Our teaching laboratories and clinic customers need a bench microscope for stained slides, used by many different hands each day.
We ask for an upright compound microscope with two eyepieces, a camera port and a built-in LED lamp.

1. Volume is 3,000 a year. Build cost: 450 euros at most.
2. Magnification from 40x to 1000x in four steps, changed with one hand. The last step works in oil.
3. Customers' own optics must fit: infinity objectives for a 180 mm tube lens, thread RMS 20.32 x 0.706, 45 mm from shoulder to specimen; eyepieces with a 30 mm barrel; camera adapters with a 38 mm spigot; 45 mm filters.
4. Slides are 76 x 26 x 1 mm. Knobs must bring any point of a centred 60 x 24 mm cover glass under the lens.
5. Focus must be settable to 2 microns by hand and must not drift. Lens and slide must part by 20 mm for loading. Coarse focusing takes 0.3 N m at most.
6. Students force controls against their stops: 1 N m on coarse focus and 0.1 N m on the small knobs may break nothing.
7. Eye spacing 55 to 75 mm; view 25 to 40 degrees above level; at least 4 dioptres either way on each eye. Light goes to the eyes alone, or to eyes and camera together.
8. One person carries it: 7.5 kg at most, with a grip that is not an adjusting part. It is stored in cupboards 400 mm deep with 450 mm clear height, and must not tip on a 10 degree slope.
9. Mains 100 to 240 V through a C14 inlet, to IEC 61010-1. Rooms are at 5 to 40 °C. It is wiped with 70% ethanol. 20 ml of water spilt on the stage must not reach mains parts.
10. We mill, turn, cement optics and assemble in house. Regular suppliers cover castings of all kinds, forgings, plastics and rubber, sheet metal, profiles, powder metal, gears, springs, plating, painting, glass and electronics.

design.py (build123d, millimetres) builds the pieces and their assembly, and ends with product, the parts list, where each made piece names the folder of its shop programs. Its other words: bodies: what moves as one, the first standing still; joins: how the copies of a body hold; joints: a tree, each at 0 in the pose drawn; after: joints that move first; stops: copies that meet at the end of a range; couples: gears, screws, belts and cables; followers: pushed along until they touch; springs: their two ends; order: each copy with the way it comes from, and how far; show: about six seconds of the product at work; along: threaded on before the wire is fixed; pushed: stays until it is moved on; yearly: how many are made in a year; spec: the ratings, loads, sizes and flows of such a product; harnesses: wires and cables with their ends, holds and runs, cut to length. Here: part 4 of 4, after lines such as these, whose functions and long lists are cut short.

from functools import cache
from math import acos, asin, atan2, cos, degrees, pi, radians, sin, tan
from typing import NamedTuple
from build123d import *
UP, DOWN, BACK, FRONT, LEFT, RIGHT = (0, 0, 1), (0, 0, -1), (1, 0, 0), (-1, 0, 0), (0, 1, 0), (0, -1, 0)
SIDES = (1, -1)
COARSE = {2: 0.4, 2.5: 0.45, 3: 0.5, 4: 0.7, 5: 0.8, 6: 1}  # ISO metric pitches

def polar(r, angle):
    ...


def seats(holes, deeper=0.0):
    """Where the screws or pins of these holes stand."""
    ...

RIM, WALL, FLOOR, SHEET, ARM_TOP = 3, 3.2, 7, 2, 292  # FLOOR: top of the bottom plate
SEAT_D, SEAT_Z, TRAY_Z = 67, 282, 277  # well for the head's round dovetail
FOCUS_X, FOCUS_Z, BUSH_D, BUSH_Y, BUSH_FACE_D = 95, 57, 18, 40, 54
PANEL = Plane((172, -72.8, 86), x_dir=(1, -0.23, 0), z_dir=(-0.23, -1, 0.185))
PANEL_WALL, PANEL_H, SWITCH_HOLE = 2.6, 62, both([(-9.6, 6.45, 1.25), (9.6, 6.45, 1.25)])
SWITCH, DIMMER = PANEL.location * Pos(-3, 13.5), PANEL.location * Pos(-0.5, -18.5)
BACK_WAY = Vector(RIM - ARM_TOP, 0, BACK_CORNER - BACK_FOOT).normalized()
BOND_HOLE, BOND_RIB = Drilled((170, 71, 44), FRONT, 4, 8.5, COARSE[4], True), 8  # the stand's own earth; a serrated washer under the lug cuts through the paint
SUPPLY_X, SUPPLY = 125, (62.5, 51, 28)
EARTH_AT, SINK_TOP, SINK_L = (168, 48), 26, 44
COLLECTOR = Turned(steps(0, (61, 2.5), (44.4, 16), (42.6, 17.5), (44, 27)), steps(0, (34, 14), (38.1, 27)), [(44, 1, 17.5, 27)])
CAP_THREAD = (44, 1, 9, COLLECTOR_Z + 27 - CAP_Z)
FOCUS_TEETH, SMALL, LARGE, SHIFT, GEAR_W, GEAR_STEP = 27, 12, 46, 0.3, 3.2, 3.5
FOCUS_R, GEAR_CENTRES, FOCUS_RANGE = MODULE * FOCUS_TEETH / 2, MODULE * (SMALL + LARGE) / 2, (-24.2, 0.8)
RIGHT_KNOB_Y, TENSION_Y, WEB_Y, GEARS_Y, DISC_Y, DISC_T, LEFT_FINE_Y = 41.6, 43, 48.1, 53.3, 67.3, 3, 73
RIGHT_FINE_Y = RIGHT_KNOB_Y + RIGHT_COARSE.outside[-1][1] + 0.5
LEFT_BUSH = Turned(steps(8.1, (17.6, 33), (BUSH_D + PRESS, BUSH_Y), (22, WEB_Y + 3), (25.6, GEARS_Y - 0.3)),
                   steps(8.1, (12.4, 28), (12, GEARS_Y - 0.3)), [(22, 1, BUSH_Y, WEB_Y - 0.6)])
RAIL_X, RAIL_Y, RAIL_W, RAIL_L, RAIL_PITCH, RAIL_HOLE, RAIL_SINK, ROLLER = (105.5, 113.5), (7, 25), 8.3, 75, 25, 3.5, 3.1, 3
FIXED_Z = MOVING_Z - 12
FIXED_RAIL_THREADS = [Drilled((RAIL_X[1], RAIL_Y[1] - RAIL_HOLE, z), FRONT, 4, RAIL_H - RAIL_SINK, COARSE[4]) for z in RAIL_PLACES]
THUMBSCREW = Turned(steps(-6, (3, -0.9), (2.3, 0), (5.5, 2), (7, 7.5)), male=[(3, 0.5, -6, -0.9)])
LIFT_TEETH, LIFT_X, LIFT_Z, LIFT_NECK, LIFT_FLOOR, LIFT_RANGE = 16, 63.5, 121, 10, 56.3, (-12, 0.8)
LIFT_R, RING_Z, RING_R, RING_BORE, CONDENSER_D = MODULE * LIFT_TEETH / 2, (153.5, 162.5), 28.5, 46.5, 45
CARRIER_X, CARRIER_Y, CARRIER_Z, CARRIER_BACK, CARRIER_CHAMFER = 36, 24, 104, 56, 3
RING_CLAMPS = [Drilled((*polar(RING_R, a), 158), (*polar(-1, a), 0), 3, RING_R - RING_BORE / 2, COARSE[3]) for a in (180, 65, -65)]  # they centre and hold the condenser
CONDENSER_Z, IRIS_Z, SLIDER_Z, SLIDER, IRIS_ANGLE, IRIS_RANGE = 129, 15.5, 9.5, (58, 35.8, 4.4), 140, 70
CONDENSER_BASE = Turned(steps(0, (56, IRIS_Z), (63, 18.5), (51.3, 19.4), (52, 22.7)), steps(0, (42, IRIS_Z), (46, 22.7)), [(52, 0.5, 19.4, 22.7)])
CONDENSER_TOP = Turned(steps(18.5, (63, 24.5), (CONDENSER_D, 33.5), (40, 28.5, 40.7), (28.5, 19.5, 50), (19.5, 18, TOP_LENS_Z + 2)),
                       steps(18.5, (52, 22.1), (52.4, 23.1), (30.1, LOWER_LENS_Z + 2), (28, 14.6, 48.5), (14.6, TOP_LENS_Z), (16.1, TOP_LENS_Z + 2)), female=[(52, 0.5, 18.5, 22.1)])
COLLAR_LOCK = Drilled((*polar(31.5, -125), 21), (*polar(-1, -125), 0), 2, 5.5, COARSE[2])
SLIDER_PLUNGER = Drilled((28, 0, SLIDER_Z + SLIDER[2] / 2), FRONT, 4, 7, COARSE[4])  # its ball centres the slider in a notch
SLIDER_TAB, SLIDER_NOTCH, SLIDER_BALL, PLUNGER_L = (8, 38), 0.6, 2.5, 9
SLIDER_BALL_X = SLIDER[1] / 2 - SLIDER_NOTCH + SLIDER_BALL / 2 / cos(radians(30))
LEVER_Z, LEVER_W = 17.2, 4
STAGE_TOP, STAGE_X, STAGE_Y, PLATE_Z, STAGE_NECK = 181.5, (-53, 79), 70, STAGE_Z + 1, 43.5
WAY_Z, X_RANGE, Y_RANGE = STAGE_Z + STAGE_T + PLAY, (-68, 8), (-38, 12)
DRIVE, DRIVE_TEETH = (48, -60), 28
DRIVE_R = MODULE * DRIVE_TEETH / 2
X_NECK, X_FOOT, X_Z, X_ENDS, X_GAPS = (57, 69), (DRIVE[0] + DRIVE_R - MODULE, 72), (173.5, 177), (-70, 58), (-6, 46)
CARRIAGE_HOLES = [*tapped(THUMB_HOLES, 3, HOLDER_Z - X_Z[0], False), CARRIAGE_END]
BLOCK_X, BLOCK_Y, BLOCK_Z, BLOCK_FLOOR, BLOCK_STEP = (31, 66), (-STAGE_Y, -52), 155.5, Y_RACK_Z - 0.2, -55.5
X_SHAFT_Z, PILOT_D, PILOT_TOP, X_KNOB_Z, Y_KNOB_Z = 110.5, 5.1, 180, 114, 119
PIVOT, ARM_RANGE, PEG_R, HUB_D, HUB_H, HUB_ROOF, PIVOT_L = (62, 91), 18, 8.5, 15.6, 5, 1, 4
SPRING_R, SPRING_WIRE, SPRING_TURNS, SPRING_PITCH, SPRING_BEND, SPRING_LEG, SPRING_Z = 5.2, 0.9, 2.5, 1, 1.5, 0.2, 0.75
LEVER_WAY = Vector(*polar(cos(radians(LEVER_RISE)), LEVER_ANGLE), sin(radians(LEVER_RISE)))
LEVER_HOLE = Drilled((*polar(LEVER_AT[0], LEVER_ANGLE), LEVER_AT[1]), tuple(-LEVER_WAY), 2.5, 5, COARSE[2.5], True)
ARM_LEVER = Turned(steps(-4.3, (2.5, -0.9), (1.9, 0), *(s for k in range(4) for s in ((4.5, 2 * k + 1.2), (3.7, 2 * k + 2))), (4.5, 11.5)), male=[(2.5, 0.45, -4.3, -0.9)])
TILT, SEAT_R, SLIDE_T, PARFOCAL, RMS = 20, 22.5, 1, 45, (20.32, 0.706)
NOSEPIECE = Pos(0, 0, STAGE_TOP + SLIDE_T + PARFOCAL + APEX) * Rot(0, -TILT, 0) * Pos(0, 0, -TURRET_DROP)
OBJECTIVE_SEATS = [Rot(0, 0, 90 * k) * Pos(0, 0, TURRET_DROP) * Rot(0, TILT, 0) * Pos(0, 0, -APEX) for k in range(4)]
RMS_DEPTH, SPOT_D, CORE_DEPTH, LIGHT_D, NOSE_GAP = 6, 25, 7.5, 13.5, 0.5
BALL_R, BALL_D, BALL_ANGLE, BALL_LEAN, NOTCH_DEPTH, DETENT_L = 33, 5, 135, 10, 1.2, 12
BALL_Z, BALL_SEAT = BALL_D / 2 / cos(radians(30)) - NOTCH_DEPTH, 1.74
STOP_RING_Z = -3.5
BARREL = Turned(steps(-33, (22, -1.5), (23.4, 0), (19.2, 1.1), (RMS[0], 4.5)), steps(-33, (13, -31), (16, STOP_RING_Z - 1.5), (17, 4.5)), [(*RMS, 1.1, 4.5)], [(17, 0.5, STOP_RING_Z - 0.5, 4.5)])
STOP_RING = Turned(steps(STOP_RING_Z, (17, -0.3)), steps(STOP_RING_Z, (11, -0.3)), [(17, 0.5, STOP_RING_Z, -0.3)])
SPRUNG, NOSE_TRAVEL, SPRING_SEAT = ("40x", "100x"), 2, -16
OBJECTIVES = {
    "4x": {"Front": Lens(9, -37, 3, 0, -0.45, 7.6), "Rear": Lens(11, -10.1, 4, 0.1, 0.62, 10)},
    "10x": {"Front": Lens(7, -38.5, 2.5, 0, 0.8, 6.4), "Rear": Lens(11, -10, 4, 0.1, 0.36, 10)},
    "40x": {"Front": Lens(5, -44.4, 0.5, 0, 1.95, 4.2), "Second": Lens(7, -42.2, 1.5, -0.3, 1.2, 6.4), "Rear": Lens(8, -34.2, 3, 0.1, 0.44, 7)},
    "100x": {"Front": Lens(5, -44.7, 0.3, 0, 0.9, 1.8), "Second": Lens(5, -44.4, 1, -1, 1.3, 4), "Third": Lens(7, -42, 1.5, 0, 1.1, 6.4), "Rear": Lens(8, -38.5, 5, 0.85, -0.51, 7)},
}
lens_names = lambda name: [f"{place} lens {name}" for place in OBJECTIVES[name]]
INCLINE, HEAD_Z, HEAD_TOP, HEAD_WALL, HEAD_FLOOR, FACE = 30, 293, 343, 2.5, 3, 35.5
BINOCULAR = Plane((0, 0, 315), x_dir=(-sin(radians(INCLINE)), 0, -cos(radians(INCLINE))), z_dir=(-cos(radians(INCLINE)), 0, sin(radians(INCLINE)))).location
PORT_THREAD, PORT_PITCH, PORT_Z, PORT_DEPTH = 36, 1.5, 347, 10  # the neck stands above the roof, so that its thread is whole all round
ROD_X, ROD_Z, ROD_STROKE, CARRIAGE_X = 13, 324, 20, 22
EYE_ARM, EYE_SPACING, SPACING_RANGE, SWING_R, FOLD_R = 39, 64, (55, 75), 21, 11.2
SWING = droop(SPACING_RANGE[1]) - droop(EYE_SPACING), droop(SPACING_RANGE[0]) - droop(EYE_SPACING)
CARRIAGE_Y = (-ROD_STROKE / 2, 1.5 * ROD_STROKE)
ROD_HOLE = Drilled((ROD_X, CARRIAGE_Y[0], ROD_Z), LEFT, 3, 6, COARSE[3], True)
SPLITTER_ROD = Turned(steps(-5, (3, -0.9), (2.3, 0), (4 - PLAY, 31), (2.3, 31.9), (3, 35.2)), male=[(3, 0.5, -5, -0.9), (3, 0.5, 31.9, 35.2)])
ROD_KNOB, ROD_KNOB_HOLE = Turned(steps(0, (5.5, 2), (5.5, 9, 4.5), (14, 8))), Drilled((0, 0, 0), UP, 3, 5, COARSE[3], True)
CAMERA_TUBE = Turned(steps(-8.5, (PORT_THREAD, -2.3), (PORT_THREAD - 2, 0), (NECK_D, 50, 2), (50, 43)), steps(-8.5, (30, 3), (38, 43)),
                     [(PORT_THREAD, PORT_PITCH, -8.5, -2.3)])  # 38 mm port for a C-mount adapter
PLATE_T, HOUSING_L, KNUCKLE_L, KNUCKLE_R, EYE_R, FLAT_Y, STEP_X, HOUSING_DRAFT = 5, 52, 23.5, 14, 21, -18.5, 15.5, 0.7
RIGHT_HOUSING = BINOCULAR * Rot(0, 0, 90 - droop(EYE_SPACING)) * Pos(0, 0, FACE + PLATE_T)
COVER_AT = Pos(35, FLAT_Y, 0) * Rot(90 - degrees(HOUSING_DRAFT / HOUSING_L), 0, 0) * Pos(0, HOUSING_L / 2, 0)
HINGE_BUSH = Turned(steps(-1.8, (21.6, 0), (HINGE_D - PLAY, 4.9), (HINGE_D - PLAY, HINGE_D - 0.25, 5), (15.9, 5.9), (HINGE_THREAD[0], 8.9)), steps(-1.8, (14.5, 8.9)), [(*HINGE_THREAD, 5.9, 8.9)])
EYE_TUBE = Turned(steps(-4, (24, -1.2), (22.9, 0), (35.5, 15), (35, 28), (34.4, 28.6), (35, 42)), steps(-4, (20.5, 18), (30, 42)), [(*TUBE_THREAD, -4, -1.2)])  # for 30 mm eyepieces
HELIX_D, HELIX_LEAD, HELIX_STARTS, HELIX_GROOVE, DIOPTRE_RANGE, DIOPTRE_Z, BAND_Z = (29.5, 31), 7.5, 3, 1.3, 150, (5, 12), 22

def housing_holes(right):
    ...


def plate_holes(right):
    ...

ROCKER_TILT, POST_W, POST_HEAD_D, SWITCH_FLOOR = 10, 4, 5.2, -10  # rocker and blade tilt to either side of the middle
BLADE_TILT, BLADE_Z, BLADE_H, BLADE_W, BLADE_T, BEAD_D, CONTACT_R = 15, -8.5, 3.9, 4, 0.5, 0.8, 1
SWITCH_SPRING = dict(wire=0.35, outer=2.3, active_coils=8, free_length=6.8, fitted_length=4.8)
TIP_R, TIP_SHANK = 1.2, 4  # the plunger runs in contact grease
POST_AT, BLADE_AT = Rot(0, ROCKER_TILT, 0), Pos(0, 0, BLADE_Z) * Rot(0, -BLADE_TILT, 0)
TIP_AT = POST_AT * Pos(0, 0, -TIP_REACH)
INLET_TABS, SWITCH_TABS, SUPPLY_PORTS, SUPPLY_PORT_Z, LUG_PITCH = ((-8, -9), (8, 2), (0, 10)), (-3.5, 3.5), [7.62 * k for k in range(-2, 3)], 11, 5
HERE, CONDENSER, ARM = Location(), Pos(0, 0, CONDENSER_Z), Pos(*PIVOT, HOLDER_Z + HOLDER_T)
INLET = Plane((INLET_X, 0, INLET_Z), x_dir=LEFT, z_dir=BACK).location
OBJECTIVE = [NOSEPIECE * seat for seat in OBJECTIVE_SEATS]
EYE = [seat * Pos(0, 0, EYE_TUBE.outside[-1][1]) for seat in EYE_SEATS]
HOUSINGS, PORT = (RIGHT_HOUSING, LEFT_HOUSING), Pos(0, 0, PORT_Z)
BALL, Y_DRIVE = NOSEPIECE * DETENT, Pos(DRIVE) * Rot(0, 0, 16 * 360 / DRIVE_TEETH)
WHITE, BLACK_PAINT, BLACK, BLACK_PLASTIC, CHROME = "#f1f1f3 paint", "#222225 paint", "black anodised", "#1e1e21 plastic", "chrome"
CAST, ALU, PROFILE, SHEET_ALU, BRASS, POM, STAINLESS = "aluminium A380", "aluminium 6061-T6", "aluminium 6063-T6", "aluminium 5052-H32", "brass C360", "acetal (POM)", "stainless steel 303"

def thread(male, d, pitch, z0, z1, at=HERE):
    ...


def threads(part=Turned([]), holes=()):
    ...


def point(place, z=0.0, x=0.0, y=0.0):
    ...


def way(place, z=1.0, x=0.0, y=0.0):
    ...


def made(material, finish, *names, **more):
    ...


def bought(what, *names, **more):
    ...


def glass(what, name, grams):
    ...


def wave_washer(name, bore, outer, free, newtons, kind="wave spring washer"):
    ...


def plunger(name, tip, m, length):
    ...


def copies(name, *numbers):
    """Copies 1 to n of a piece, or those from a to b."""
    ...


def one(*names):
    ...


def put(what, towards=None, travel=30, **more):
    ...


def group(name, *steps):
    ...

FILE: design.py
def joint(name, kind, on, moves, at, axis, span=None, **more):
    return {"name": name, "type": kind, "on": on, "moves": moves, "at": list(at), "axis": list(axis), **({"range": list(span)} if span else {}), **more}


def couple(follows, drive, ratio, *between):
    return {"follows": follows, "drive": drive, "ratio": ratio, "between": one(*between)}


def stop(name, at, *between):
    return {"joint": name, "at": at, "between": one(*between)}


def terminals(piece, by, out, **pins):
    """A harness's end on the tabs, screws or lugs of a bought part."""
    return {"on": f"{piece}-1", "by": by, "at": [round(sum(v) / len(v), 3) for v in zip(*pins.values())], "out": list(out), "pins": pins}


def act(name, moves, grip, at, by, *curve):
    return {"act": name, "joint": moves, "from": curve[0][0], "to": curve[-1][0], "grip": f"{grip}-1", "at": at, "hold": "Stand-1", "by": by, "curve": curve, "source": "worked"}


def objective_steps(k, name):
    out, inner = way(OBJECTIVE[k]), f"cell {name}"
    back = [-v for v in out]
    front, *others = lens_names(name)
    return [group(f"objective {name}", put(f"Objective barrel-{k + 1}"), put(f"Objective sleeve-{k + 1}", back, 40),
                  group(inner, put(f"Cell {name}"), put(front, back, 6), *(put(lens, out, 45) for lens in others)), put(f"@{inner}", out, 55),
                  *[put(f"Nose spring-{k - 1}", out, 20)] * (name in SPRUNG), put(f"Stop ring-{k + 1}", out, 10)), put(f"@objective {name}", back, 15)]


def eyepiece_steps(k):
    return [put(f"Eyepiece tube-{k}", EYEWARD, 10),
            group(f"eyepiece {k}", put(f"Eyepiece body-{k}"), put(f"Field lens-{k}", EYEWARD, 30),
                  group(f"dioptre {k}", put(f"Dioptre ring-{k}"), put(f"Eye lens-{k}", HEADWARD, 25)), put(f"@dioptre {k}", EYEWARD, 20, lead=HELIX_LEAD, at=point(EYE[k - 1])), put(f"Dioptre screw-{k}", way(BINOCULAR, 0, -1), 8)),
            put(f"@eyepiece {k}", EYEWARD, 25), put(f"Eyepiece lock-{k}", way(BINOCULAR, 0, 1), 6)]


FOCUS_AT, EYEWARD, HEADWARD, TURRET_UP, TURRET_DOWN = (FOCUS_X, 0, FOCUS_Z), way(BINOCULAR), way(BINOCULAR, -1), way(NOSEPIECE), way(NOSEPIECE, -1)
OUTWARD, INWARD, REDUCTION = way(PANEL.location), way(PANEL.location, -1), (LARGE / SMALL) ** 4
turns = lambda span, radius: [degrees(v / radius) for v in span]
COARSE_RANGE, X_TURNS, Y_TURNS, LIFT_TURNS = turns(FOCUS_RANGE, FOCUS_R), turns(X_RANGE, DRIVE_R), turns(Y_RANGE, DRIVE_R), turns(LIFT_RANGE, LIFT_R)
FINE_RANGE = [REDUCTION * a for a in COARSE_RANGE]
on_board = lambda ref: {"board": "Driver board-1", "ref": ref}
PORTS = [[SUPPLY_X + SUPPLY[0] / 2, y, FLOOR + SUPPLY_PORT_Z] for y in SUPPLY_PORTS]
ROLLER_WAY = "crossed roller guide, size 3 x 75: two rails 8.3 x 8 with a cage of 10 rollers"
SLIDER_DETENT = "spring plunger M4 x 9 with a locking patch, steel ball 2.5, 0.8 stroke, 3 to 6 N"
ROCKER_SWITCH = "snap-in rocker switch 250 V 6 A, 21 x 15, 4 N; its coil spring: wire {wire}, free length {free_length}, {active_coils} active coils, 2.6 N/mm".format(**SWITCH_SPRING)
shoulder_thread = lambda m, length: {"threads": [thread(True, m, COARSE[m], 0, -length)]}

product = {
    "name": "Upright trinocular LED compound microscope",
    "yearly": 3000,
    "pieces": {
        **made(CAST, WHITE, "Stand"),
        **made(CAST, WHITE, "Head housing", threads=[thread(False, PORT_THREAD, PORT_PITCH, PORT_Z - PORT_DEPTH, PORT_Z)]),
        **made(CAST, "#6c747f paint", "Nosepiece body"),
        **made(CAST, BLACK_PAINT, "Right housing", **threads(holes=housing_holes(True))),
        **made(CAST, BLACK_PAINT, "Left housing"),
        **made("zinc", "chrome", "Holder arm", **threads(holes=[LEVER_HOLE])),
        **made("ABS V0", "#4d525b plastic", "Back cover"),
        **made("ABS", BLACK_PLASTIC, "Dimmer knob", "Left coarse knob", "Right coarse knob", "Condenser knob", "X knob", "Y knob", "Slider", "Port cap", "Scale disc"),
        **made(POM, BLACK_PLASTIC, "Left fine knob", "Right fine knob"),
        **made("TPE", "black rubber", "Turret grip"),
        **made("ABS", BLACK_PLASTIC, "Filter cap", threads=[thread(False, *CAP_THREAD)]),
        **made("PA6-GF30", BLACK_PLASTIC, "Tension ring", threads=[thread(False, 22, 1, 0, 3.5)]),
        **made(POM, "white plastic", "Input pinion"),
        **made("alloy steel 42CrMo4", "blackened steel", "Main wheel", "Cluster gear", "Fine shaft"),
        **made("case-hardening steel 16MnCr5", "steel", "Detent ring"),
        **made("galvanised steel DX51D", "zinc steel", "Bottom plate", "Drip shield"),
        **made("stainless steel 304", "stainless steel", "Slide holder", "Keyed washer"),
        **made(SHEET_ALU, BLACK, "Gear disc", "Head floor", "Slide cap"),
        **made(SHEET_ALU, BLACK_PAINT, "Prism cover"),
        **made(SHEET_ALU, BLACK_PAINT, "Rear plate", **threads(holes=plate_holes(True))),
        **made(SHEET_ALU, BLACK_PAINT, "Front plate", **threads(holes=plate_holes(False))),
        **made(PROFILE, BLACK, "Heat sink", "Focus guide", "Focus slide", "Stage bracket", "Condenser slide", "Fixed plate", "Y plate", "Vernier"),
        **made(PROFILE, BLACK, "X carriage", **threads(holes=CARRIAGE_HOLES)),
        **made(PROFILE, BLACK, "Prism carriage", **threads(holes=[ROD_HOLE])),
        **made(ALU, BLACK, "Condenser ring", "Knob block", "Objective sleeve", "Head dovetail", "Eyepiece body", "Dioptre ring"),
        **made(ALU, BLACK, "Splitter knob", **threads(holes=[ROD_KNOB_HOLE])),
        **made(ALU, WHITE, "Camera tube", **threads(CAMERA_TUBE)),
        **{k: v for name, part in (("Collector cell", COLLECTOR), ("Condenser base", CONDENSER_BASE), ("Condenser top", CONDENSER_TOP), ("Arm lever", ARM_LEVER), ("Stop ring", STOP_RING),
                                   ("Eyepiece tube", EYE_TUBE)) for k, v in made(ALU, BLACK, name, **threads(part)).items()},
        **made(BRASS, "brass", "Focus rack", "Condenser rack", "Right bush", "X pinion", "Pinion shaft"),
        **made("free-cutting steel 11SMnPb30", "blackened steel", "Condenser pinion"),
        **made(BRASS, "brass", "Left bush", **threads(LEFT_BUSH)),
        **made(BRASS, "brass", "Hinge bush", **threads(HINGE_BUSH)),
        **made(BRASS, CHROME, "Y rack", "Y shaft", "Knurled head", "Lock nut", "Rod bush", *(f"Cell {name}" for name in OBJECTIVES)),
        **made(BRASS, CHROME, "Thumbscrew", **threads(THUMBSCREW)),
        **made(BRASS, CHROME, "Objective barrel", **threads(BARREL)),
        **made(BRASS, CHROME, "Turret", threads=[thread(False, *RMS, 0, RMS_DEPTH, at) for at in OBJECTIVE_SEATS]),
        **made(STAINLESS, "stainless steel", "X shaft"),
        **made(STAINLESS, "stainless steel", "Splitter rod", **threads(SPLITTER_ROD)),
        **made("stainless steel 304", "stainless steel", "Detent spring", "Nose spring"),
        **made("stainless spring steel 301", "stainless steel", "Arm spring", flexible=True),
        **made("FR4", "green", "Driver board"),

        **bought("ISO7045 M3x8", "Cover screw", "Foot screw", "Base screw", "Knob screw"), **bought("ISO7045 M3x6", "Board screw", "Collector screw", "Plate screw", "Carriage end screw"),
        **bought("ISO7045 M4x8", "Earth screw"), **bought("ISO7045 M3x10", "Nosepiece screw"), **bought("ISO7045 M2x5", "LED screw"),
        **bought("ISO7045 M2.5x20", "X knob screw", finish="blackened steel"), **bought("ISO7045 M3x4", "Shield screw"),
        **bought("ISO10642 M3x8", "Rack screw", "Head screw"), **bought("ISO10642 M3x10", "Focus rack screw"), **bought("ISO10642 M3x14", "Block screw"),
        **bought("ISO10642 M3x16", "Ring screw"), **bought("ISO10642 M2x6", "Detent ring screw"), **bought("ISO10642 M5x16", "Stage screw"),
        **bought("ISO10642 M2x8", "Condenser rack screw"), **bought("ISO10642 M2x10", "Rear plate screw", finish="blackened steel"),
        **bought("ISO4762 M4x12", "Guide screw"), **bought("ISO4762 M4x8", "Fixed rail screw"), **bought("ISO4762 M3x12", "Moving rail screw"),
        **bought("ISO4762 M2x8", "Front plate screw", finish="blackened steel"),
        **bought("ISO10642 M2x5", "Prism cover screw", finish="blackened steel"), **bought("ISO4762 M4x20", "Bracket screw", finish="blackened steel"),
        **bought("ISO4026 M2.5x5", "Dimmer screw", finish="blackened steel"), **bought("ISO4026 M3x6", "Condenser clamp", finish="blackened steel"),
        **bought("ISO4026 M3x5", "Y knob screw", "X stop", "Preload screw", finish="blackened steel"), **bought("ISO4026 M2x5", "Collar screw"), **bought("ISO4026 M4x10", "Head clamp"),
        **bought("ISO4026 M3x8", "Y stop"), **bought("ISO4026 M4x16", "Limit screw", finish="blackened steel"), **bought("ISO4026 M4x5", "Port screw"),
        **bought("ISO4026 M2x2.5", "Eyepiece lock"), **bought("TAPPING 2.2x9.5", "Disc screw"), **bought("ROD M4x38", "Focus stop"), **bought("ROD M4x68", "Condenser stop"),
        **bought("ISO2338 3x22", "Gear pin"), **bought("ISO2338 3x8", "Swing pin", "Nosepiece pin"), **bought("ISO2338 2.5x6", "Fold pin"), **bought("BALL 5", "Detent ball"),
        **bought("STANDOFF M3x8", "Standoff"), **bought("STUD M4x10", "Earth stud"), **bought("ISO4032 M4", "Earth nut"), **bought("ISO4035 M3", "Arm nut"),
        **bought("BEARING 688", "Bearing inner ring", "Bearing outer ring"),
        **bought(ROLLER_WAY, "Fixed rail", material="bearing steel 100Cr6", finish="steel", grams=34, **threads(holes=FIXED_RAIL_THREADS)),
        **bought(ROLLER_WAY, "Moving rail", material="bearing steel 100Cr6", finish="steel", grams=38),
        **bought("serrated lock washer DIN 6798 M4", "Earth washer", material="spring steel", finish="zinc steel", grams=0.1),
        **wave_washer("Tension washer", 22.4, 30, 1.6, 35), **wave_washer("Fine washer", 3.2, 6, 1, 6),
        **wave_washer("Condenser washer", 6.4, 12, 1.1, 40), **wave_washer("Carriage washer", 4.2, 7, 1, 5),
        **wave_washer("Hinge washer", 18.2, 21.6, 1.6, 100, "crest-to-crest wave spring, 2 turns of 4.5 waves, 0.35 thick,"),
        **wave_washer("Turret washer", 8.2, 10.8, 3, 40, "crest-to-crest wave spring, 4 turns of 3.5 waves, 0.22 thick,"),
        **plunger("Ball plunger", "ball 1.5, 0.4 stroke, 5 to 9 N", 3, 7), **plunger("Pin plunger", "pin 1.5, 1.5 stroke, 5 to 16 N", 4, 15),
        **bought(SLIDER_DETENT, "Slider plunger", material="steel", finish="blackened steel", grams=0.5, threads=[thread(True, 4, COARSE[4], 0, PLUNGER_L)]),
        **bought(SLIDER_DETENT, "Slider ball", material="steel", finish="steel", grams=0.06),
        **bought("set screw M3 x 6 with a nylon tip", "Stop lock", "Dioptre screw", material="steel", finish="blackened steel", grams=0.2, **shoulder_thread(3, 5.5)),
        **bought("ground shoulder screw 8 x 20, M6", "Turret stud", material="steel", finish="steel", grams=15, **shoulder_thread(6, 11)),
        **bought("extra low shoulder screw 4 x 4, M3 x 4", "Arm pivot", material="stainless steel", finish="stainless steel", grams=1, **shoulder_thread(3, 4)),
        **bought("low shoulder screw 4 x 4, M3 x 3", "Carriage screw", material="stainless steel", finish="stainless steel", grams=1, **shoulder_thread(3, HEAD_FLOOR)),
        **bought("screw-on rubber foot 13 x 5", "Foot", material="rubber", finish="black rubber", grams=1),
        **bought("metal-cased power supply, 100-240 V AC to 5 V 3 A 15 W, with overload cut-out", "Power supply", finish="aluminium", grams=130,
                 threads=[thread(False, 3, 0.5, 0, 5, Pos(s * 19.5, 0, 0)) for s in SIDES]),
        **bought("white LED 3 W 700 mA on a 20 mm aluminium star", "LED", finish="white", material="aluminium", grams=2),
        **bought("snap-in mains inlet C14 250 V with fuse T1A", "Mains inlet", finish="black plastic", material="PA6", grams=18),
        **bought(ROCKER_SWITCH, "Switch body", "Switch rocker", finish="black plastic", material="PA6", grams=2),
        **bought(ROCKER_SWITCH, "Switch plunger", finish="white plastic", material="PA6", grams=0.03),
        **bought(ROCKER_SWITCH, "Switch spring", finish="steel", material="spring steel", grams=0.04),

        **bought(ROCKER_SWITCH, "Switch blade", finish="silver", material="brass", grams=0.2),
        **bought("potentiometer 1 k linear, 16 mm, 300 degrees", "Potentiometer", finish="zinc steel", grams=6, threads=[thread(True, 7, 0.75, -PANEL_WALL, 3.7)]),
        **bought("potentiometer 1 k linear, 16 mm, 300 degrees", "Potentiometer shaft", finish="aluminium", grams=1),
        **bought("panel nut M7x0.75", "Panel nut", material="steel", finish="zinc steel", grams=1, threads=[thread(False, 7, 0.75, 0, 2)]),
        **bought("iris diaphragm 46 mm, 12 leaves, 1.5 to 30 mm", "Iris body", "Iris lever", material="steel", finish="blackened steel"),
        **glass("aspheric collector lens 38 mm, frosted on its flat side", "Collector lens", 18), **glass("condenser lens 30 mm", "Condenser lens", 11),
        **glass("condenser top lens 16 mm, R 7, NA 1.25", "Top lens", 3), **glass("achromatic tube lens 24 mm, f 180", "Tube lens", 7),
        **{k: v for name, lenses in OBJECTIVES.items() for place, lens in lenses.items()
           for k, v in glass(f"{place.lower()} lens {lens.bore} mm for a {name} objective", f"{place} lens {name}", round(0.002 * lens.bore ** 2 * (lens.edge + 0.5), 2)).items()},
        **glass("eyepiece field lens 26 mm", "Field lens", 7), **glass("eyepiece doublet lens 24 mm", "Eye lens", 7),
        **glass("prism 30-60-90 degrees, 18 mm, long leg silvered", "Inclining prism", 11), **glass("prism 30-60-90 degrees, 18 mm, long leg coated 20/80", "Splitting prism", 11),
        **glass("wedge prism 30 degrees, 18 mm", "Prism wedge", 8),
        **glass("rhomboid prism 17 mm with 50/50 beam splitter and compensator", "Splitting rhomb", 46), **glass("rhomboid prism 17 mm", "Folding rhomb", 28),
    },
    "bodies": {
        "frame": one("Stand"),
        "rocker": one("Switch rocker", "Switch spring"),
        "switch plunger": one("Switch plunger"),
        "switch blade": one("Switch blade"),
        "dimmer": one("Potentiometer shaft", "Dimmer knob", "Dimmer screw"),
        "coarse": one("Left coarse knob", "Gear disc", "Gear pin", "Fine washer") + copies("Disc screw", 3),
        "pinion": one("Pinion shaft", "Main wheel", "Right coarse knob"),
        "fine": one("Fine shaft", "Input pinion", "Left fine knob", "Right fine knob"),
        **{f"cluster {k}": [f"Cluster gear-{k}"] for k in (1, 2, 3)},
        "stage": one("Focus slide", "Slide cap", "Focus rack", "Stage bracket", "Condenser washer", "Fixed plate", "Y rack", "Vernier", "Y stop")
        + copies("Moving rail", 2) + copies("Moving rail screw", 6) + copies("Focus rack screw", 2) + copies("Bracket screw", 4) + copies("Stage screw", 2) + copies("Rack screw", 4),
        "condenser knob": one("Condenser pinion", "Condenser knob", "Knob screw"),
        "condenser": one("Condenser slide", "Condenser rack", "Limit screw", "Condenser ring", "Condenser stop", "Stop lock", "Knurled head-2",
                         "Slider plunger", "Condenser base", "Condenser top", "Collar screw", "Iris body", "Condenser lens", "Top lens")
        + copies("Condenser clamp", 3) + copies("Condenser rack screw", 2) + copies("Ring screw", 2),
        "iris": one("Iris lever"),
        "slider": one("Slider"),
        "slider ball": one("Slider ball"),
        "y plate": one("Y plate", "X stop", "Knob block") + copies("Block screw", 2) + copies("Ball plunger", 3) + copies("Pin plunger", 2),
        "y knob": one("Y shaft", "Y knob", "Y knob screw"),
        "x knob": one("X shaft", "X pinion", "X knob", "X knob screw"),
        "x carriage": one("X carriage", "Carriage end screw", "Slide holder", "Arm pivot", "Arm nut", "Arm spring") + copies("Thumbscrew", 2),
        "arm": one("Holder arm", "Arm lever"),
        "turret": one("Turret", "Turret grip", "Detent ring", "Cell 4x", "Cell 10x", *lens_names("4x"), *lens_names("10x")) + copies("Nose spring", 2)
        + copies("Bearing outer ring", 2) + copies("Detent ring screw", 4) + copies("Objective barrel", 4) + copies("Objective sleeve", 4) + copies("Stop ring", 4),
        **{f"nose {name}": one(f"Cell {name}", *lens_names(name)) for name in SPRUNG},
        "ball": one("Detent ball"),
        "head": one("Head housing", "Head floor", "Head dovetail", "Tube lens", "Rod bush", "Swing pin", "Hinge washer", "Camera tube", "Port cap", "Port screw")
        + copies("Head screw", 7) + copies("Carriage screw", 2) + copies("Carriage washer", 2),
        "splitter": one("Prism carriage", "Inclining prism", "Splitting prism", "Splitter rod", "Splitter knob") + copies("Prism wedge", 2),
        "right": one("Right housing", "Rear plate", "Splitting rhomb", "Prism cover", "Fold pin", "Eyepiece tube", "Eyepiece lock", "Eyepiece body", "Dioptre screw", "Field lens", "Hinge washer-2")
        + copies("Hinge bush", 2) + copies("Rear plate screw", 2) + copies("Prism cover screw", 2),
        "left": one("Left housing", "Front plate", "Folding rhomb", "Prism cover-2", "Scale disc", "Eyepiece tube-2", "Eyepiece lock-2", "Eyepiece body-2", "Dioptre screw-2", "Field lens-2")
        + copies("Front plate screw", 2) + copies("Prism cover screw", 3, 4),
        **{f"dioptre {k}": [f"Dioptre ring-{k}", f"Eye lens-{k}"] for k in (1, 2)},
    },
    "joins": [
        *([*one(a, b), "press"] for a, b in (
            ("Left bush", "Stand"), ("Right bush", "Stand"), ("Right coarse knob", "Pinion shaft"), ("Gear pin", "Gear disc"),
            ("Input pinion", "Fine shaft"), ("Left fine knob", "Fine shaft"), ("Right fine knob", "Fine shaft"), ("X pinion", "X shaft"), ("X knob", "X shaft"),
            ("Turret grip", "Turret"),  # stretched on
            ("Rod bush", "Head housing"), ("Swing pin", "Head housing"), ("Fold pin", "Right housing"),
            *((name, "Nosepiece body") for name in copies("Nosepiece pin", 2)), *((name, "Turret") for name in copies("Bearing outer ring", 2)),
            ("Earth stud", "Bottom plate"), *((name, "Bottom plate") for name in copies("Standoff", 4)))),  # these clinch themselves
        *([*one(a, b), "glue"] for a, b in (
            ("Collector lens", "Collector cell"), ("Condenser lens", "Condenser top"), ("Top lens", "Condenser top"), ("Tube lens", "Head dovetail"),
            ("Inclining prism", "Prism wedge-1"), ("Splitting prism", "Prism wedge-2"), *((name, "Prism carriage") for name in copies("Prism wedge", 2)),
            ("Slide cap", "Focus slide"), ("Splitting rhomb", "Rear plate"), ("Folding rhomb", "Front plate"),
            *((name, "Turret stud") for name in copies("Bearing inner ring", 2)),
            ("Main wheel", "Pinion shaft"), ("Scale disc", "Front plate"), *zip(copies("Field lens", 2), copies("Eyepiece body", 2)), *zip(copies("Eye lens", 2), copies("Dioptre ring", 2)),
            *zip(copies("Objective sleeve", 4), copies("Objective barrel", 4)),
            *((lens, f"Cell {name}") for name in OBJECTIVES for lens in lens_names(name)))),
        *([*one(a, b), "glue"] for a, b in (  # thread locker
            ("Knurled head-1", "Focus stop"), ("Knurled head-2", "Condenser stop"), ("X stop", "Y plate"), ("Y stop", "Fixed plate"), ("Limit screw", "Condenser slide"),
            ("Knob screw", "Condenser pinion"), ("X knob screw", "X shaft"), ("Arm lever", "Holder arm"), ("Arm nut", "Arm pivot"), ("Turret stud", "Nosepiece body"),
            ("Hinge bush-1", "Rear plate"), ("Hinge bush-2", "Right housing"), ("Splitter rod", "Prism carriage"), ("Splitter knob", "Splitter rod"),
            ("Camera tube", "Head housing"), *((name, "Focus guide") for name in copies("Preload screw", 3)), *zip(copies("Dioptre screw", 2), copies("Eyepiece body", 2)),
            *((name, "Head floor") for name in copies("Carriage screw", 2)))),
        [*one("Switch body", "Stand"), "snap"], [*one("Mains inlet", "Bottom plate"), "snap"],
    ],
    "joints": [
        joint("switch", "hinge", "frame", "rocker", point(SWITCH), way(SWITCH, 0, 0, -1), (0, 2 * ROCKER_TILT), holds_by=one("Switch plunger", "Switch blade")),
        joint("switch blade", "hinge", "frame", "switch blade", point(SWITCH * BLADE_AT), way(SWITCH, 0, 0, 1), (0, 2 * BLADE_TILT)),
        joint("switch plunger", "slide", "rocker", "switch plunger", point(SWITCH * TIP_AT), way(SWITCH * TIP_AT), (0, 0.5)),
        joint("dimmer", "hinge", "frame", "dimmer", point(DIMMER), INWARD, (0, 300), holds_by=one("Potentiometer shaft", "Potentiometer")),
        # The left coarse knob carries the gears round with it; while its friction holds it, the fine shaft turns the pinion through them.
        joint("coarse", "hinge", "frame", "coarse", FOCUS_AT, LEFT, COARSE_RANGE, holds_by=one("Keyed washer", "Left coarse knob")),
        joint("fine", "hinge", "coarse", "fine", FOCUS_AT, LEFT, FINE_RANGE, holds_by=one("Fine washer", "Left fine knob")),
        *(joint(f"cluster {k}", "hinge", "coarse", f"cluster {k}", (FOCUS_X - GEAR_CENTRES * (k != 2), 0, FOCUS_Z), LEFT) for k in (1, 2, 3)),
        joint("pinion", "hinge", "coarse", "pinion", FOCUS_AT, LEFT),
        joint("focus", "slide", "frame", "stage", (sum(RAIL_X) / 2, 0, FIXED_Z), UP, FOCUS_RANGE),
        joint("condenser knob", "hinge", "stage", "condenser knob", (LIFT_X, 0, LIFT_Z), LEFT, LIFT_TURNS, holds_by=one("Condenser washer", "Condenser knob")),
        joint("condenser", "slide", "stage", "condenser", (CARRIER_BACK, 0, 130), UP, LIFT_RANGE),
        joint("iris", "hinge", "condenser", "iris", (0, 0, CONDENSER_Z + LEVER_Z), UP, (0, IRIS_RANGE), holds_by=one("Iris lever", "Iris body")),
        joint("slider", "slide", "condenser", "slider", (0, 0, CONDENSER_Z + SLIDER_Z), LEFT, (0, SLIDER[0] - 1), comes_out=True, holds_by=one("Slider ball", "Slider")),
        joint("slider ball", "slide", "condenser", "slider ball", point(CONDENSER, SLIDER_PLUNGER.at[2], SLIDER_BALL_X), BACK, (0, 0.7)),
        joint("y knob", "hinge", "y plate", "y knob", (*DRIVE, BLOCK_Z), UP, Y_TURNS),
        joint("y", "slide", "stage", "y plate", (0, 0, WAY_Z), BACK, Y_RANGE, holds_by=one("Pin plunger", "Fixed plate")),
        joint("x knob", "hinge", "y plate", "x knob", (*DRIVE, BLOCK_Z), UP, X_TURNS),
        joint("x", "slide", "y plate", "x carriage", (sum(X_NECK) / 2, 0, X_Z[1]), LEFT, X_RANGE, holds_by=one("Ball plunger", "X carriage")),
        joint("arm", "hinge", "x carriage", "arm", point(ARM), DOWN, (0, ARM_RANGE)),
        joint("turret", "hinge", "frame", "turret", point(NOSEPIECE), TURRET_UP, holds_by=one("Detent ball", "Detent ring")),
        joint("ball", "slide", "frame", "ball", point(BALL), way(BALL), (0, (BALL_D / 2 - BALL_Z) / cos(radians(BALL_LEAN)))),
        *(joint(f"nose {name}", "slide", "turret", f"nose {name}", point(at, -20), way(at), (0, NOSE_TRAVEL)) for name, at in zip(SPRUNG, OBJECTIVE[2:])),
        joint("head", "hinge", "frame", "head", (0, 0, SEAT_Z + 5), UP, holds_by=one("Head clamp", "Head dovetail")),  # the clamp is slackened first
        joint("splitter", "slide", "head", "splitter", (ROD_X, 0, ROD_Z), RIGHT, (0, ROD_STROKE), holds_by=one("Carriage washer", "Prism carriage")),
        joint("swing", "hinge", "head", "right", point(BINOCULAR, FACE), HEADWARD, SWING, holds_by=one("Hinge washer", "Hinge bush")),
        joint("fold", "hinge", "right", "left", point(BINOCULAR, FACE + PLATE_T + KNUCKLE_L), EYEWARD, [2 * a for a in SWING], holds_by=one("Hinge washer-2", "Left housing")),
        *(joint(f"dioptre {k}", "screw", side, f"dioptre {k}", point(at, 10), EYEWARD, (-DIOPTRE_RANGE, DIOPTRE_RANGE), pitch=HELIX_LEAD, holds_by=[f"Dioptre screw-{k}", f"Dioptre ring-{k}"])
          for k, side, at in zip((1, 2), ("right", "left"), EYE)),
    ],
    "stops": [
        stop("focus", FOCUS_RANGE[0], "Focus slide", "Left bush"), stop("focus", FOCUS_RANGE[1], "Focus slide", "Focus stop"),
        stop("condenser", LIFT_RANGE[0], "Limit screw", "Stage bracket"), stop("condenser", LIFT_RANGE[1], "Condenser stop", "Fixed plate"),
        *(stop(name, at, a, b) for name, span, a, b in (
            ("switch", (0, 2 * ROCKER_TILT), "Switch rocker", "Switch body"), ("switch blade", (0, 2 * BLADE_TILT), "Switch blade", "Switch body"),
            ("iris", (0, IRIS_RANGE), "Iris lever", "Condenser base"), ("y", Y_RANGE, "Y plate", "Y stop"), ("x", X_RANGE, "X carriage", "X stop"),
            ("arm", (0, ARM_RANGE), "Holder arm", "Slide holder"), ("swing", SWING, "Rear plate", "Swing pin"), ("fold", [2 * a for a in SWING], "Left housing", "Fold pin")) for at in span),
        *(stop(f"dioptre {k}", s * DIOPTRE_RANGE, f"Dioptre ring-{k}", f"{other}-{k}") for k in (1, 2) for s, other in ((-1, "Eyepiece body"), (1, "Dioptre screw"))),
        stop("splitter", 0, "Prism carriage", "Carriage screw-1"), stop("splitter", ROD_STROKE, "Prism carriage", "Carriage screw-2"),
        *(stop(f"nose {name}", at, f"Cell {name}", f"{other}-{k}") for k, name in enumerate(SPRUNG, 3) for at, other in ((0, "Objective barrel"), (NOSE_TRAVEL, "Stop ring"))),
    ],
    "couples": [
        couple("cluster 3", "fine", -SMALL / LARGE, "Cluster gear-3", "Input pinion"), couple("cluster 2", "cluster 3", -SMALL / LARGE, "Cluster gear-2", "Cluster gear-3"),
        couple("cluster 1", "cluster 2", -SMALL / LARGE, "Cluster gear-1", "Cluster gear-2"), couple("pinion", "cluster 1", -SMALL / LARGE, "Main wheel", "Cluster gear-1"),
        couple("condenser", "condenser knob", radians(LIFT_R), "Condenser rack", "Condenser pinion"),
        couple("y", "y knob", radians(DRIVE_R), "Y rack", "Y shaft"), couple("x", "x knob", radians(DRIVE_R), "X carriage", "X pinion"),
    ],
    "followers": [
        {"joint": "focus", "between": one("Focus rack", "Pinion shaft"), "pushed": True},
        {"joint": "ball", "between": one("Detent ball", "Detent ring"), "toward": -1},
        {"joint": "slider ball", "between": one("Slider ball", "Slider"), "toward": -1},
        {"joint": "switch blade", "between": one("Switch blade", "Switch rocker"), "pushed": True},
        {"joint": "switch plunger", "between": one("Switch plunger", "Switch blade"), "toward": -1},
    ],
    "springs": [
        {"copy": "Switch spring-1", "from": ["switch plunger", point(SWITCH * TIP_AT, TIP_SHANK)], "to": ["rocker", point(SWITCH * TIP_AT, TIP_SHANK + SWITCH_SPRING["fitted_length"])]},
        {"copy": "Detent spring-1", "from": ["ball", point(BALL, BALL_SEAT)], "to": ["frame", point(BALL, DETENT_L)]},
        *({"copy": f"Nose spring-{k}", "from": [f"nose {name}", point(at, SPRING_SEAT)], "to": ["turret", point(at, STOP_RING_Z)]} for k, name, at in zip((1, 2), SPRUNG, OBJECTIVE[2:])),
        {"copy": "Arm spring-1", "from": ["x carriage", point(ARM, -0.9, SPRING_BEND, -SPRING_R)], "to": ["arm", point(ARM, 4.9, SPRING_BEND, SPRING_R)]},
    ],
    "order": [
        put("Stand"),
        group("slide", put("Focus slide"), put("Slide cap", UP, 5), put("Focus rack", DOWN, 55), put(copies("Focus rack screw", 2), BACK, 15),
              *(put([f"Moving rail-{k}", f"Fixed rail-{k}"], BACK, 12) for k in (1, 2)), put(copies("Moving rail screw", 6), BACK, 18),
              put("Focus guide", BACK, 12), put(copies("Fixed rail screw", 6), BACK, 14), put(copies("Preload screw", 3), LEFT, 8)),
        put("@slide", DOWN, 180), put(copies("Guide screw", 4), BACK, 16),
        group("left bearing", put("Left bush"), put("Left coarse knob", RIGHT, 70), put("Keyed washer", RIGHT, 45), put("Tension washer", RIGHT, 45), put("Tension ring", RIGHT, 45)),
        put("@left bearing", LEFT, 45),
        put("Pinion shaft", RIGHT, 105), put("Right bush", RIGHT, 50), put("Right coarse knob", RIGHT, 15), put("Main wheel", LEFT, 25), put("Fine shaft", LEFT, 140),
        *(put(name, LEFT, 35) for name in copies("Cluster gear", 3)), put("Input pinion", LEFT, 25),
        group("disc", put("Gear disc"), put("Gear pin", LEFT, 25)), put("@disc", LEFT, 35), put(copies("Disc screw", 3), LEFT, 15),
        put("Fine washer", LEFT, 15), put("Left fine knob", LEFT, 15), put("Right fine knob", RIGHT, 15),
        group("focus stop", put("Focus stop"), put("Knurled head-1", UP, 10), put("Lock nut", DOWN, 40)), put("@focus stop", UP, 32),
        group("collector", put("Collector cell"), put("Collector lens", UP, 20)), put("@collector", DOWN, 75), put(copies("Collector screw", 3), DOWN, 50), put("Filter cap", UP, 25),
        put(one("Switch body", "Switch rocker", "Switch plunger", "Switch spring", "Switch blade"), OUTWARD, 25),
        put(one("Potentiometer", "Potentiometer shaft"), INWARD, 25), put("Panel nut", OUTWARD, 20),
        put("Dimmer knob", OUTWARD, 20), put("Dimmer screw", way(DIMMER, 0, -1), 8),
        group("bottom", put("Bottom plate"), put(copies("Standoff", 4) + one("Earth stud"), DOWN, 15), put("Mains inlet", BACK, 35),
              put("Heat sink", UP), put("LED", UP, 10), put(copies("LED screw", 2), UP, 10), put("Power supply", FRONT, 40), put(copies("Plate screw", 4), DOWN, 10),
              put("Drip shield", UP, 15), put(copies("Shield screw", 2), UP, 10),
              put("Driver board", UP, 20), put(copies("Board screw", 4), UP, 10), put("Earth washer", UP, 15), put("Earth nut", UP, 15)),
        put("@bottom", DOWN, 85), put(copies("Base screw", 4), DOWN, 15), put(copies("Foot", 4), DOWN, 10), put(copies("Foot screw", 4), DOWN, 15),
        put("Earth washer-2", BACK, 12), put("Earth screw", BACK, 12),
        put("Back cover", BACK, 145), put(copies("Cover screw", 4), -BACK_WAY, 15),
        put("Stage bracket", FRONT, 20), put(copies("Bracket screw", 4), FRONT, 35),
        group("carrier", put("Condenser slide"), put("Condenser rack", BACK, 10), put(copies("Condenser rack screw", 2), BACK, 12), put("Condenser ring", UP, 10),
              put(copies("Ring screw", 2), UP, 20), put("Condenser stop", DOWN, 65), put("Knurled head-2", DOWN, 10), put("Stop lock", LEFT, 10)),
        put("@carrier", UP, 62), put("Limit screw", FRONT, 22),
        put("Condenser pinion", RIGHT, 80), put("Condenser washer", LEFT, 25), put("Condenser knob", LEFT, 25), put("Knob screw", LEFT, 12),
        group("nosepiece", put("Nosepiece body"), put(copies("Nosepiece pin", 2), UP, 8), put("Detent spring", way(BALL, -1), 20), put("Detent ball", way(BALL, -1), 10),
              group("turret", put("Turret"), *(put([f"Bearing outer ring-{k}", f"Bearing inner ring-{k}"], side, 12) for k, side in ((1, TURRET_UP), (2, TURRET_DOWN))),
                    put("Detent ring", TURRET_UP, 6), put(copies("Detent ring screw", 4), TURRET_UP, 10), put("Turret grip", TURRET_UP, 15)),
              put("@turret", TURRET_DOWN, 10), put("Turret washer", TURRET_DOWN, 20), put("Turret stud", TURRET_DOWN, 40),
              *(step for k, name in enumerate(OBJECTIVES) for step in objective_steps(k, name))),
        put("@nosepiece", path=[[0, 0, -8], [-110, 0, 0]]), put(copies("Nosepiece screw", 3), UP, 30),
        group("fixed plate", put("Fixed plate"), put(one("Y rack", "Vernier"), DOWN, 25), put(copies("Rack screw", 4), DOWN, 12)),
        put("@fixed plate", path=[[0, 0, 1], [-140, 0, 0]]), put(copies("Stage screw", 2), UP, 18),
        group("y plate", put("Y plate"), put("X carriage", LEFT, 145), put("X stop", DOWN, 15), put(copies("Ball plunger", 3), BACK, 14)),
        put("@y plate", FRONT, 140), put("Carriage end screw", RIGHT, 10), put("Y stop", DOWN, 12), put(copies("Pin plunger", 2), LEFT, 28),
        group("x drive", put("X shaft"), put("X pinion", UP, 20)), put("@x drive", DOWN, 25), put("Y shaft", DOWN, 56), put("Knob block", DOWN, 58), put(copies("Block screw", 2), DOWN, 18),
        put("Y knob", DOWN, 38), put("Y knob screw", way(Y_DRIVE, 0, 1), 8), put("X knob", DOWN, 12), put("X knob screw", DOWN, 22),
        group("holder", put("Slide holder"), put("Arm spring", UP, 10), put("Holder arm", UP, 12), put("Arm pivot", UP, 12), put("Arm nut", DOWN, 6), put("Arm lever", LEVER_WAY, 8)),
        put("@holder", path=[[0, 0, 1], [0, 110, 0]]), put(copies("Thumbscrew", 2), UP, 9),
        group("condenser", put("Condenser top"), put("Top lens", UP, 12), put("Condenser lens", DOWN, 20), put(one("Iris body", "Iris lever"), DOWN, 12), put("Condenser base", DOWN, 12),
              put("Collar screw", way(seats([COLLAR_LOCK])[0]), 8), put("Slider", LEFT, 62), put(one("Slider plunger", "Slider ball"), BACK, 12)),
        put("@condenser", path=[[0, 0, -30], [-80, 0, 0]]), *(put(f"Condenser clamp-{k}", way(at), 8) for k, at in enumerate(seats(RING_CLAMPS), 1)),
        group("head", put("Head housing"), put("Rod bush", RIGHT, 8), put("Swing pin", EYEWARD, 8),
              group("binocular", put("Right housing"), put("Fold pin", EYEWARD, 8), put("Left housing", EYEWARD, 60), put("Hinge washer-2", EYEWARD, 30), put("Hinge bush-2", EYEWARD, 40),
                    group("rear plate", put("Rear plate"), put("Splitting rhomb", EYEWARD, 10)), put("@rear plate", HEADWARD, 25), put(copies("Rear plate screw", 2), HEADWARD, 14),
                    group("front plate", put("Front plate"), put("Folding rhomb", HEADWARD, 10), put("Scale disc", EYEWARD, 8)), put("@front plate", EYEWARD, 25),
                    put(copies("Front plate screw", 2), EYEWARD, 14),
                    *(put(what, way(side * COVER_AT), 8) for k, side in enumerate(HOUSINGS) for what in (f"Prism cover-{k + 1}", copies("Prism cover screw", 2 * k + 1, 2 * k + 2)))),
              put("@binocular", EYEWARD, 15), *(put(name, path=[way(BINOCULAR, -14), [0, 0, -50]]) for name in ("Hinge washer-1", "Hinge bush-1")),
              group("floor", put("Head floor"), group("dovetail", put("Head dovetail"), put("Tube lens", UP, 12)), put("@dovetail", DOWN, 10), put(copies("Head screw", 5, 7), UP, 12),
                    group("carriage", put("Prism carriage"), put(copies("Prism wedge", 2), FRONT, 10), put("Inclining prism", FRONT, 10), put("Splitting prism", FRONT, 10)), put("@carriage", UP, 10),
                    put(copies("Carriage washer", 2), UP, 10), put(copies("Carriage screw", 2), UP, 10)),
              put("@floor", DOWN, 45), put(copies("Head screw", 4), DOWN, 12), put("Splitter rod", RIGHT, 36), put("Splitter knob", RIGHT, 8),
              put("Camera tube", UP, 10), put("Port cap", UP, 12), put("Port screw", RIGHT, 8)),
        put("@head", path=[[0, -3, 0], [0, 0, 15]]), put("Head clamp", RIGHT, 12), *eyepiece_steps(1), *eyepiece_steps(2),
    ],
    "harnesses": [
        {"name": "Mains", "after": "Board screw-4",
         "ends": {"inlet": terminals("Mains inlet", "spade 4.8", FRONT, **{pin: point(INLET, -29, *tab) for pin, tab in zip(("L", "N", "PE"), INLET_TABS)}),
                  "switch": terminals("Switch body", "spade 4.8", INWARD, **{pin: point(SWITCH, -17, x) for pin, x in zip("AB", SWITCH_TABS)}) | {"after": "@bottom"},
                  "supply": terminals("Power supply", "ferrule", BACK, FG=PORTS[2], N=PORTS[3], L=PORTS[4]),
                  "earth": {"on": "Earth stud-1", "by": "ring M4", "at": [*EARTH_AT, FLOOR], "out": list(RIGHT), "row": list(UP)},
                  "stand": {"on": "Stand-1", "by": "ring M4", "at": point(seats([BOND_HOLE])[0], 0.5), "out": list(RIGHT), "row": list(BACK), "after": "Earth washer-2"}},
         "holds": {"fork": {"at": [152, 25, 52], "along": list(BACK)}},
         "runs": [{"via": ["inlet", 52, [131, 10, 54], [136, 24, 52], "fork"], "cover": "ties"}, {"via": ["fork", 110, [168, 24, 68], [166, 5, 87], [172, -20, 91], "switch"], "cover": "sleeve"},
                  ["fork", 65, [173, 21, 40], [176, 16, 24], "supply"], ["fork", 65, [167, 29, 40], [168, 28, 16], "earth"], ["fork", 62, [163, 32, 56], [171, 44, 46], "stand"]],
         "wires": [["L", "inlet.L", "switch.A", "0.5 mm2 brown", 0.2], ["L1", "switch.B", "supply.L", "0.5 mm2 brown", 0.2],
                   ["N", "inlet.N", "supply.N", "0.5 mm2 blue", 0.2],
                   *(["PE", a, b, "0.75 mm2 green-yellow"] for a, b in (("inlet.PE", "earth.1"), ("inlet.PE", "stand.1"), ("earth.1", "supply.FG")))]},
        {"name": "Supply", "after": "Board screw-4",
         "ends": {"supply": terminals("Power supply", "ferrule", BACK, plus=PORTS[0], minus=PORTS[1]), "board": on_board("J1")},
         "runs": [["supply", 64, [174, -15, 25], [172, -24, 38], [168, -35, 36], "board"]],
         "wires": [["+5V", "supply.plus", "board.1", "AWG22 red", 0.7], ["GND", "supply.minus", "board.2", "AWG22 black", 0.7]]},
        {"name": "Lamp", "after": "Board screw-4",
         "ends": {"board": on_board("J2") | {"keyed": "red housing and socket"}, "led": terminals("LED", "solder", BACK, A=[8, 2.5, SINK_TOP + 2.4], K=[8, -2.5, SINK_TOP + 2.4])},
         "holds": {name: {"by": "tape", "on": "Bottom plate-1", "at": [x, -32, FLOOR + 1.6], "along": list(FRONT)} for name, x in (("rear", 125), ("front", 60))},
         "runs": [{"via": ["board", 62, [154, -44, 34], [143, -33, 20], "rear", 68, "front", 75, [40, -20, 16], [28, -2, 28], "led"], "cover": "twisted"}],
         "wires": [["LAMP", "board.1", "led.K", "AWG24 white", 0.7], ["+5V", "board.2", "led.A", "AWG24 red", 0.7]]},
        {"name": "Dimmer", "after": "@bottom",
         "ends": {"board": on_board("J3"),
                  "pot": terminals("Potentiometer", "solder", way(DIMMER, 0, 0, -1), **{pin: point(DIMMER, -PANEL_WALL - 4.2, k * LUG_PITCH, -13) for k, pin in enumerate("ASE", -1)})},
         "runs": [["board", 45, [169, -59, 36], "pot"]],
         "wires": [[net, f"board.{k}", f"pot.{pin}", f"AWG26 {colour}", 0.01] for k, (net, pin, colour) in enumerate(zip(("GND", "WIPER", "HIGH"), "ASE", ("grey", "violet", "orange")), 1)]},
    ],
    "spec": {
        "size": [360, 210, 393], "grams": 6400, "volts": 230, "watts": 4,
        "mates": [["Turret-1", "RMS nosepiece"], ["Objective barrel-1", "RMS objective"]],
        "wetted": one("Front lens 100x"), "meets": ["ethanol"], "range_c": [5, 40],
        "work": [{"drive": "coarse", "by": "finger", "out": "focus", "travel": 25, "newtons": 5},
                 {"drive": "x knob", "by": "finger", "out": "x", "travel": 76, "newtons": 1}, {"drive": "y knob", "by": "finger", "out": "y", "travel": 50, "newtons": 1},
                 {"drive": "condenser knob", "by": "finger", "out": "condenser", "travel": 12, "newtons": 1}],
        "loads": [{"on": "Y plate-1", "newtons": 20, "way": list(DOWN), "at": [-30, 0, STAGE_TOP]}, {"on": "Mains inlet-1", "newtons": 60, "way": list(FRONT), "at": point(INLET, 2.5, 0, 15)}],
        "acts": [
            act("switch on", "switch", "Switch rocker", point(SWITCH, 5, -6), ["Switch spring-1", one("Switch plunger", "Switch blade")],
                (0, 4.6), (5, 2.8), (10, 1), (15, -0.6), (19.5, -1.7), (2 * ROCKER_TILT, 1)),
            act("set brightness", "dimmer", "Dimmer knob", point(DIMMER, 10, 0, 8), ["grease"], (0, 8), (10, 6), (300, 6)),
            act("open slide clip", "arm", "Arm lever", point(ARM * seats([LEVER_HOLE])[0], 10.5), ["Arm spring-1"], (0, 1.9), (ARM_RANGE, 3)),
            {"act": "load slide", "mate": "slide", "from": 0, "to": 30, "at": [25, 31, STAGE_TOP + SLIDE_T], "hold": "Arm lever-1", "by": ["its weight"], "curve": [[0, 0.05], [28, 0.05], [30, 1]], "source": "worked"},
            act("scan across", "x knob", "X knob", [DRIVE[0], DRIVE[1] - 11.5, X_KNOB_Z - 10], [one("Ball plunger", "X carriage"), "grease"], (0, 48), (-10, 42), (X_TURNS[0], 42)),
            act("scan along", "y knob", "Y knob", [DRIVE[0], DRIVE[1] - 13.3, Y_KNOB_Z + 2], [one("Pin plunger", "Fixed plate"), "grease"], (0, 60), (-10, 50), (Y_TURNS[0], 50)),
            act("coarse focus", "coarse", "Left coarse knob", [FOCUS_X, WEB_Y + 12, FOCUS_Z + 29.7], [one("Keyed washer", "Left coarse knob"), "Tension washer-1", "grease"], (COARSE_RANGE[0], 330), (0, 310)),
            act("fine focus", "fine", "Right fine knob", [FOCUS_X, -RIGHT_FINE_Y - 5, FOCUS_Z + 21.6], [one("Fine washer", "Left fine knob"), "grease"], (0, 7), (-20, 5), (-360, 5)),
            act("set eye spacing", "swing", "Right housing", point(RIGHT_HOUSING, 30, EYE_ARM, EYE_R - 0.4), [one("Hinge washer", "Hinge bush"), "grease"], (0, 9), (1, 8), (SWING[1], 8)),
            act("change objective", "turret", "Turret grip", point(NOSEPIECE, -6, -42), ["Detent spring-1", one("Detent ball", "Detent ring"), "grease"],
                (0, 0), (-0.5, 135), (-3, 170), (-5, 30), (-85, 30), (-87, -95), (-90, 0)),
            act("close iris", "iris", "Iris lever", [*polar(38, IRIS_ANGLE), CONDENSER_Z + LEVER_Z + 0.5], ["grease"], (0, 0.8), (3, 0.6), (IRIS_RANGE, 0.6)),
            act("pull beam splitter", "splitter", "Splitter knob", [ROD_X, CARRIAGE_Y[0] - 36.5, ROD_Z + 7], [one("Carriage washer", "Prism carriage"), "grease"], (0, 3.5), (1, 3), (ROD_STROKE, 3)),
        ],
    },
    "show": [
        {"move": {"switch": 2 * ROCKER_TILT}, "seconds": 0.3}, {"light": True, "seconds": 0.2}, {"move": {"dimmer": 200, "coarse": -150}, "seconds": 1},
        {"move": {"arm": ARM_RANGE, "turret": -90}, "seconds": 1}, {"move": {"arm": 0, "coarse": 0, "x knob": -300, "y knob": -200}, "seconds": 1.5},
        {"move": {"fine": -360, "iris": 50, "swing": SWING[1], "fold": 2 * SWING[1]}, "seconds": 1.2}, {"move": {"splitter": ROD_STROKE}, "seconds": 0.8},
    ],
}
